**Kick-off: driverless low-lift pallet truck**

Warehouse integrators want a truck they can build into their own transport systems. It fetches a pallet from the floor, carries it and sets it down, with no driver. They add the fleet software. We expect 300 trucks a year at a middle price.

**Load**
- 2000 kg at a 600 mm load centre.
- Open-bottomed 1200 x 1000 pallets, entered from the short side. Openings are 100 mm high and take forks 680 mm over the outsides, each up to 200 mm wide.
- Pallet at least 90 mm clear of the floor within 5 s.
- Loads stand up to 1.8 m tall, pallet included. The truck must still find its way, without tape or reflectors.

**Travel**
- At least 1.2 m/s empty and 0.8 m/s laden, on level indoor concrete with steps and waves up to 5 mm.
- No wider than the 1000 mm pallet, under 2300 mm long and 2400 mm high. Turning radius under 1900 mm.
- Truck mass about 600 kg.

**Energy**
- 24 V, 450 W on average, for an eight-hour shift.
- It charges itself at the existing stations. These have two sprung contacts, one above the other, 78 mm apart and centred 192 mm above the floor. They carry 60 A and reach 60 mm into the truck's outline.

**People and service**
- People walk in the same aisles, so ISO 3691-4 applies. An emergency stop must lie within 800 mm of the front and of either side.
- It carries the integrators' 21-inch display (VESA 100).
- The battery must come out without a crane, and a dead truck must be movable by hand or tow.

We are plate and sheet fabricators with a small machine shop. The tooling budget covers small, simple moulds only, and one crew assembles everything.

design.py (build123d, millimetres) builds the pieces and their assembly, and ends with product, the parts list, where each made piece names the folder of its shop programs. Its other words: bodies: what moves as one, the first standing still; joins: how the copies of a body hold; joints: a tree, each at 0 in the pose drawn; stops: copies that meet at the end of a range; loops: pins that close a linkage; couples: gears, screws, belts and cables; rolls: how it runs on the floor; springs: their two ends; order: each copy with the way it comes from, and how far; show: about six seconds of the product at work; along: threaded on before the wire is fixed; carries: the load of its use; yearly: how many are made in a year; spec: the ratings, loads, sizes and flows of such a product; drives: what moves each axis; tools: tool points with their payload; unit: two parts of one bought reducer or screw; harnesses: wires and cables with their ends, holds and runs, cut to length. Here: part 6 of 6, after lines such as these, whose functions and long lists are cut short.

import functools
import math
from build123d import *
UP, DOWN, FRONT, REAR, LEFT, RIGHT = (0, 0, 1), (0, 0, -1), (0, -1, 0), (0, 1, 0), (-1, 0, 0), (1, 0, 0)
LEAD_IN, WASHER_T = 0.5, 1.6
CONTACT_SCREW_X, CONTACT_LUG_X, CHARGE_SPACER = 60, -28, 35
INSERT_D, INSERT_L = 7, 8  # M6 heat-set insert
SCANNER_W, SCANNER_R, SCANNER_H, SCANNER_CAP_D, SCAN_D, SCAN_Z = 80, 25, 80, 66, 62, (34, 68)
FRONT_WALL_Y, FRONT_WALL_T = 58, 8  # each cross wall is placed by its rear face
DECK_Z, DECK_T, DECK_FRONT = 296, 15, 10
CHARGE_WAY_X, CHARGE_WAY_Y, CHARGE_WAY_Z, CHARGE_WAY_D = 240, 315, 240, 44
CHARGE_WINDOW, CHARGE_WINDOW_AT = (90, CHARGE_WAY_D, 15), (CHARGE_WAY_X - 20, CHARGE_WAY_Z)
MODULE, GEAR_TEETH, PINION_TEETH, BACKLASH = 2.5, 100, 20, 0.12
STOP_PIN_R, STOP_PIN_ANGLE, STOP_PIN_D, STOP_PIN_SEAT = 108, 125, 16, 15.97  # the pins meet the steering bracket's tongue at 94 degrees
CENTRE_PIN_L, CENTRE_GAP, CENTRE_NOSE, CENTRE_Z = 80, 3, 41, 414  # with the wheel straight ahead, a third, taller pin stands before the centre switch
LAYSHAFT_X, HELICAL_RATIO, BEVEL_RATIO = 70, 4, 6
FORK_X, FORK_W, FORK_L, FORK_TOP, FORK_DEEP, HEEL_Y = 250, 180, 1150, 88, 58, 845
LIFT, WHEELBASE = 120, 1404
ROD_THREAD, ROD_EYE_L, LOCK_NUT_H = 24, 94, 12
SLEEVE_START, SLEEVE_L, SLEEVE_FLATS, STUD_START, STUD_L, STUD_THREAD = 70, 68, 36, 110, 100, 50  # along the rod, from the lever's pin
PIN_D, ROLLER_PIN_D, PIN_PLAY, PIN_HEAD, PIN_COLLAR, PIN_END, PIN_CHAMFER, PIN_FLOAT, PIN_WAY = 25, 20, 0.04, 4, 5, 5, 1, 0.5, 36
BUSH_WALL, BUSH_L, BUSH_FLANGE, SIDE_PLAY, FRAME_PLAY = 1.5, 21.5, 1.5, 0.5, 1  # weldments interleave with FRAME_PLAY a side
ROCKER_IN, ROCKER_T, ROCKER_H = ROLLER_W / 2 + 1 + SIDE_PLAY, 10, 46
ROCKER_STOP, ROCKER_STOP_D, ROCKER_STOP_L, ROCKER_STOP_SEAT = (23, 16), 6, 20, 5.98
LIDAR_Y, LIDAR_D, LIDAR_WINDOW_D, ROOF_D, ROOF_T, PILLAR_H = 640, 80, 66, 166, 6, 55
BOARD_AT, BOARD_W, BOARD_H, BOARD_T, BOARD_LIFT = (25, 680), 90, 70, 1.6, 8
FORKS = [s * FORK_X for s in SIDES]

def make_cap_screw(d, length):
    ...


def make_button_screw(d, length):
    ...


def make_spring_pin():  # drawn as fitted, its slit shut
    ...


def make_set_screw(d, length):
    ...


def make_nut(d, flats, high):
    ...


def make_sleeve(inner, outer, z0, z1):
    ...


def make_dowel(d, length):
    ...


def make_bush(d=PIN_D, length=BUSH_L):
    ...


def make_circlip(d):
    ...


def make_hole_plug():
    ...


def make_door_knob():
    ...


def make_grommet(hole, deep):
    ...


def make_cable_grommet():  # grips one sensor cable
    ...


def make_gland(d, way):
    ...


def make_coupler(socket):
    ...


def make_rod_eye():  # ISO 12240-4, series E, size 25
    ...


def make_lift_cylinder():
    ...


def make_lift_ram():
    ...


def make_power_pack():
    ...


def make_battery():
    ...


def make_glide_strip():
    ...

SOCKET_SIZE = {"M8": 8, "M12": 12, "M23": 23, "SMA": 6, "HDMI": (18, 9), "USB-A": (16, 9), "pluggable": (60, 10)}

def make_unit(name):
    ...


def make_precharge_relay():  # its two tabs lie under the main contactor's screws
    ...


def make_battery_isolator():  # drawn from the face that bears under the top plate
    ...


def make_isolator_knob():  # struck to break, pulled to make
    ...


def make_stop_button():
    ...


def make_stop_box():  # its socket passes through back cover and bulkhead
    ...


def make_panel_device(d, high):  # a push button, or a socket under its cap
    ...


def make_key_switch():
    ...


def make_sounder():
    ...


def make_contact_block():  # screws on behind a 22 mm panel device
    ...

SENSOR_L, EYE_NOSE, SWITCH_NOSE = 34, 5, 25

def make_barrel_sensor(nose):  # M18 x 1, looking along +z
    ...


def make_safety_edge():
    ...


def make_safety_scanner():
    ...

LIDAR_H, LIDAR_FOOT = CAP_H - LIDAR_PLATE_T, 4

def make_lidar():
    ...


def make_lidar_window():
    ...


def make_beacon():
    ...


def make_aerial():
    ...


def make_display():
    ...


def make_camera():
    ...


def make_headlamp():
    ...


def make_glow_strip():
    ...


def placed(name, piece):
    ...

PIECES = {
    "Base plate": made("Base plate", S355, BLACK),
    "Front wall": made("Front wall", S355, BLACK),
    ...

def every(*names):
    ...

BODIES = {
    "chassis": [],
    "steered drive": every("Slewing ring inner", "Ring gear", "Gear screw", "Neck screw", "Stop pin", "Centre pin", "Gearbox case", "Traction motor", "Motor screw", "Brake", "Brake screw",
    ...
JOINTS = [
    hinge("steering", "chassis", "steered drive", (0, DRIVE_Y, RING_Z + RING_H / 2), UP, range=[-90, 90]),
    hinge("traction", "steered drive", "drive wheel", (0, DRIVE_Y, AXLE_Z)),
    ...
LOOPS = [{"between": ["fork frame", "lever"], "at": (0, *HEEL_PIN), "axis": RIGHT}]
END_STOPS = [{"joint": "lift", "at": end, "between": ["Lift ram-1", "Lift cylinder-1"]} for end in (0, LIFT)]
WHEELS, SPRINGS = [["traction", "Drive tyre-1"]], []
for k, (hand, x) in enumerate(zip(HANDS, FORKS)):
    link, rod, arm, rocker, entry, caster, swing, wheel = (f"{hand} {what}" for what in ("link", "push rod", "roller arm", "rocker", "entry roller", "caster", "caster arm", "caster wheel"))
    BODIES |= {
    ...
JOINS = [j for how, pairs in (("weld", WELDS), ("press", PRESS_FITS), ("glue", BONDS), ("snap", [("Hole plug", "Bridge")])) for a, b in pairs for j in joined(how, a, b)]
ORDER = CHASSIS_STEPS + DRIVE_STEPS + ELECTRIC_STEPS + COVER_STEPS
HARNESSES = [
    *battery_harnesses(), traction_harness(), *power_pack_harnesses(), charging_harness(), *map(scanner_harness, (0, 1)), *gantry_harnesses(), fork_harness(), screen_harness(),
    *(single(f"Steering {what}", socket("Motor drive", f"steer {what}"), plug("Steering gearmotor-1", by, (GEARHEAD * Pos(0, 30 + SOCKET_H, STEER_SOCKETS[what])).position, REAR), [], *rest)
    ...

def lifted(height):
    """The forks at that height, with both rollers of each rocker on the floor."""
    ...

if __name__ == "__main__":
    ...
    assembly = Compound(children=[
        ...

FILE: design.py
        *placed("Lever bush", make_bush()),  # Lever bush
        *placed("Link bush", make_bush()),  # Link bush
        *placed("Rod bush", make_bush()),  # Rod bush
        *placed("Arm bush", make_bush()),  # Arm bush
        *placed("Rocker bush", make_bush(ROLLER_PIN_D, ROCKER_T + BUSH_FLANGE)),  # Rocker bush
        *placed("Link circlip", make_circlip(PIN_D)),  # Link circlip
        *placed("Fork circlip", make_circlip(PIN_D)),  # Fork circlip
        *placed("Ram circlip", make_circlip(PIN_D)),  # Ram circlip
        *placed("Rod circlip", make_circlip(PIN_D)),  # Rod circlip
        *placed("Rocker stop", make_dowel(ROCKER_STOP_D, ROCKER_STOP_L)),  # Rocker stop
        *placed("Axle spring pin", make_spring_pin()),  # Axle spring pin
        *placed("Arm spring pin", make_spring_pin()),  # Arm spring pin
        *placed("Stop pin", make_dowel(STOP_PIN_D, 45)),  # Stop pin
        *placed("Centre pin", make_dowel(STOP_PIN_D, CENTRE_PIN_L)),  # Centre pin
        *placed("Rod eye", make_rod_eye()),  # Rod eye
        *placed("Lock nut", make_nut(ROD_THREAD, SLEEVE_FLATS, LOCK_NUT_H)),  # Lock nut
        *placed("Stud nut", make_nut(ROD_THREAD, SLEEVE_FLATS, LOCK_NUT_H)),  # Stud nut
        *placed("Lift cylinder", make_lift_cylinder()),  # Lift cylinder
        *placed("Lift ram", make_lift_ram()),  # Lift ram
        *placed("Power pack", make_power_pack()),  # Power pack
        *placed("Battery", make_battery()),  # Battery
        *placed("Glide strip", make_glide_strip()),  # Glide strip
        *placed("Motor drive", make_unit("Motor drive")),  # Motor drive
        *placed("Main contactor", make_unit("Main contactor")),  # Main contactor
        *placed("Main fuse", make_unit("Main fuse")),  # Main fuse
        *placed("Charge contactor", make_unit("Charge contactor")),  # Charge contactor
        *placed("Charge fuse", make_unit("Charge fuse")),  # Charge fuse
        *placed("Converter", make_unit("Converter")),  # Converter
        *placed("Fuse box", make_unit("Fuse box")),  # Fuse box
        *placed("Precharge relay", make_precharge_relay()),  # Precharge relay
        *placed("Battery isolator", make_battery_isolator()),  # Battery isolator
        *placed("Isolator knob", make_isolator_knob()),  # Isolator knob
        *placed("Computer", make_unit("Computer")),  # Computer
        *placed("Safety controller", make_unit("Safety controller")),  # Safety controller
        *placed("Lead coupler", make_coupler(SOCKET_SIZE["M12"])),  # Lead coupler
        *placed("Aerial coupler", make_coupler(SOCKET_SIZE["SMA"])),  # Aerial coupler
        *placed("Fork gland", make_gland(20, 13)),  # Fork gland
        *placed("Pump gland", make_gland(20, 13)),  # Pump gland
        *placed("Valve gland", make_gland(12, 6)),  # Valve gland
        *placed("Isolator gland", make_gland(20, 13)),  # Isolator gland
        *placed("Enable gland", make_gland(12, 4.5)),  # Enable gland
        *placed("Lift switch", make_barrel_sensor(SWITCH_NOSE)),  # Lift switch
        *placed("Centre switch", make_barrel_sensor(CENTRE_NOSE)),  # Centre switch
        *placed("Tip sensor", make_barrel_sensor(EYE_NOSE)),  # Tip sensor
        *placed("Pallet sensor", make_barrel_sensor(EYE_NOSE)),  # Pallet sensor
        *placed("Safety edge", make_safety_edge()),  # Safety edge
        *placed("Safety scanner", make_safety_scanner()),  # Safety scanner
        *placed("Scanner window", make_sleeve(12, SCAN_D, *SCAN_Z)),  # Scanner window
        *placed("Lidar", make_lidar()),  # Lidar
        *placed("Lidar window", make_lidar_window()),  # Lidar window
        *placed("Beacon", make_beacon()),  # Beacon
        *placed("Beacon nut", make_nut(22, 27, 6)),  # Beacon nut
        *placed("Aerial", make_aerial()),  # Aerial
        *placed("Display", make_display()),  # Display
        *placed("Camera", make_camera()),  # Camera
        *placed("Headlamp", make_headlamp()),  # Headlamp
        *placed("Glow strip", make_glow_strip()),  # Glow strip
        *placed("Emergency stop button", make_stop_button()),  # Emergency stop button
        *placed("Emergency stop box", make_stop_box()),  # Emergency stop box
        *placed("Reset button", make_panel_device(23, 13)),  # Reset button
        *placed("Reset contacts", make_contact_block()),  # Reset contacts
        *placed("Pendant socket", make_panel_device(20, 20)),  # Pendant socket
        *placed("Pendant terminals", make_contact_block()),  # Pendant terminals
        *placed("Key switch", make_key_switch()),  # Key switch
        *placed("Key switch contacts", make_contact_block()),  # Key switch contacts
        *placed("Sounder", make_sounder()),  # Sounder
        *placed("Sounder terminals", make_contact_block()),  # Sounder terminals
        *placed("Hole plug", make_hole_plug()),  # Hole plug
        *placed("Door knob", make_door_knob()),  # Door knob
        *placed("Charge spacer", make_sleeve(5.3, 10, 0, CHARGE_SPACER)),  # Charge spacer
        *placed("Cap sleeve", make_sleeve(6.4, 10, 0, LIDAR_H)),  # Cap sleeve
        *placed("Roof pillar", make_sleeve(6.4, 12, 0, PILLAR_H)),  # Roof pillar
        *placed("Board spacer", make_sleeve(3.2, 6, 0, BOARD_LIFT)),  # Board spacer
        *placed("Skirt insert", make_sleeve(6, INSERT_D, -INSERT_L, 0)),  # Skirt insert
        *placed("Wedge insert", make_sleeve(6, INSERT_D, -INSERT_L, 0)),  # Wedge insert
        *placed("Ledge insert", make_sleeve(6, INSERT_D, -INSERT_L, 0)),  # Ledge insert
        *placed("Lamp insert", make_sleeve(6, INSERT_D, -INSERT_L, 0)),  # Lamp insert
        *placed("Screen insert", make_sleeve(6, INSERT_D, -INSERT_L, 0)),  # Screen insert
        *placed("Pinion set screw", make_set_screw(5, 8)),  # Pinion set screw
        *placed("Ring screw", make_cap_screw(10, 35)),  # Ring screw
        *placed("Gear screw", make_cap_screw(10, 45)),  # Gear screw
        *placed("Neck screw", make_cap_screw(10, 35)),  # Neck screw
        *placed("Wheel screw", make_cap_screw(12, 30)),  # Wheel screw
        *placed("Motor screw", make_cap_screw(8, 25)),  # Motor screw
        *placed("Brake screw", make_cap_screw(6, 60)),  # Brake screw
        *placed("Encoder screw", make_cap_screw(4, 10)),  # Encoder screw
        *placed("Clamp screw", make_cap_screw(6, 45)),  # Clamp screw
        *placed("Angle screw", make_cap_screw(8, 20)),  # Angle screw
        *placed("Stay screw", make_cap_screw(5, 12)),  # Stay screw
        *placed("Bracket screw", make_cap_screw(8, 20)),  # Bracket screw
        *placed("Gearhead screw", make_cap_screw(6, 16)),  # Gearhead screw
        *placed("Caster screw", make_cap_screw(10, 25)),  # Caster screw
        *placed("Pack screw", make_cap_screw(8, 16)),  # Pack screw
        *placed("Pack terminal screw", make_cap_screw(8, 12)),  # Pack terminal screw
        *placed("Battery screw", make_cap_screw(10, 20)),  # Battery screw
        *placed("Panel screw", make_cap_screw(8, 16)),  # Panel screw
        *placed("Unit screw", make_cap_screw(5, 10)),  # Unit screw
        *placed("Converter screw", make_cap_screw(5, 10)),  # Converter screw
        *placed("Terminal screw", make_cap_screw(8, 14)),  # Terminal screw
        *placed("Isolator terminal screw", make_cap_screw(8, 12)),  # Isolator terminal screw
        *placed("Board screw", make_cap_screw(3, 16)),  # Board screw
        *placed("Scanner screw", make_cap_screw(5, 12)),  # Scanner screw
        *placed("Plate screw", make_cap_screw(6, 16)),  # Plate screw
        *placed("Lug screw", make_cap_screw(6, 8)),  # Lug screw
        *placed("Post screw", make_cap_screw(10, 20)),  # Post screw
        *placed("Lidar screw", make_cap_screw(5, 10)),  # Lidar screw
        *placed("Pod screw", make_cap_screw(6, 12)),  # Pod screw
        *placed("Roof screw", make_cap_screw(6, 120)),  # Roof screw
        *placed("Front screw", make_cap_screw(6, 80)),  # Front screw
        *placed("Tail screw", make_cap_screw(8, 14)),  # Tail screw
        *placed("Charge screw", make_cap_screw(5, 55)),  # Charge screw
        *placed("Side screw", make_button_screw(5, 10)),  # Side screw
        *placed("Door screw", make_button_screw(5, 10)),  # Door screw
        *placed("Corner screw", make_button_screw(5, 10)),  # Corner screw
        *placed("Lid screw", make_button_screw(5, 16)),  # Lid screw
        *placed("Isolator screw", make_button_screw(5, 25)),  # Isolator screw
        *placed("Back screw", make_button_screw(5, 10)),  # Back screw
        *placed("Stop box screw", make_button_screw(5, 16)),  # Stop box screw
        *placed("Wedge screw", make_button_screw(6, 20)),  # Wedge screw
        *placed("Lamp screw", make_button_screw(6, 10)),  # Lamp screw
        *placed("Display screw", make_button_screw(4, 12)),  # Display screw
        *placed("Screen screw", make_button_screw(6, 16)),  # Screen screw
        *placed("Hatch screw", make_button_screw(6, 12)),  # Hatch screw
        *placed("Plate washer", make_sleeve(6.4, 12, 0, WASHER_T)),  # Plate washer
        *placed("Pod washer", make_sleeve(6.4, 12, 0, WASHER_T)),  # Pod washer
        *placed("Front washer", make_sleeve(6.4, 12, 0, WASHER_T)),  # Front washer
        *placed("Hatch washer", make_sleeve(6.4, 12, 0, WASHER_T)),  # Hatch washer
        *placed("Deck grommet", make_grommet(Circle(CHARGE_WAY_D / 2), DECK_T)),  # Deck grommet
        *placed("Wall grommet", make_grommet(RectangleRounded(*CHARGE_WINDOW), FRONT_WALL_T)),  # Wall grommet
        *placed("Heel grommet", make_cable_grommet()),  # Heel grommet
        *placed("Rib grommet", make_cable_grommet()),  # Rib grommet
    ])

product = {
    "name": "Autonomous forklift robot, 2000 kg low-lift pallet truck",
    "yearly": 300,
    "pieces": PIECES,
    "bodies": BODIES,
    "joins": JOINS,
    "joints": JOINTS,
    "loops": LOOPS,
    "stops": END_STOPS,
    "springs": SPRINGS,
    "couples": [
        {"follows": "steering pinion", "drive": "steering", "ratio": -GEAR_TEETH / PINION_TEETH, "between": ["Steering pinion-1", "Ring gear-1"]},
        {"follows": "layshaft", "drive": "traction", "ratio": BEVEL_RATIO, "between": ["Gearbox layshaft-1", "Gearbox output-1"], "unit": True},
        {"follows": "traction rotor", "drive": "layshaft", "ratio": -HELICAL_RATIO, "between": ["Gearbox input-1", "Gearbox layshaft-1"], "unit": True},
    ],
    "drives": [
        {"joint": "traction", "by": ["Traction motor-1", "Traction rotor-1"], "rated": 105, "peak": 305, "speed": 750, "brake": True},
        {"joint": "steering", "by": ["Steering gearmotor-1", "Steering shaft-1"], "rated": 200, "peak": 400, "speed": 90},
        {"joint": "lift", "by": ["Lift cylinder-1", "Lift ram-1"], "rated": 25000, "peak": 27400, "speed": 30, "brake": True},
    ],
    "tools": [{"on": fork, "at": (x, HEEL_Y + 600, FORK_TOP), "payload_kg": 1000} for fork, x in zip(every("Fork"), FORKS)],
    "carries": [{"on": every("Fork"), "newtons": 19620}],
    "rolls": {"along": FRONT, "wheels": WHEELS, "driven_by": "traction"},
    "order": ORDER,
    "harnesses": HARNESSES,
    "show": [
        {"move": {"traction": -400}, "seconds": 1.4},
        *({"move": lifted(LIFT * k / 4), "seconds": 0.3, "steady": True} for k in (1, 2, 3, 4)),
        {"move": {"traction": 0}, "seconds": 1.4},
        {"move": {"steering": 90}, "seconds": 0.8},
        {"move": {"steering": 0}, "seconds": 0.8},
        *({"move": lifted(LIFT * k / 4), "seconds": 0.3, "steady": True} for k in (3, 2, 1, 0)),
    ],
    # The watts are the mean over a shift.
    "spec": {"grams": 600000, "volts": 24, "watts": 450, "run_hours": 8, "mates": [["Screen back-1", "VESA 100"]]},
}
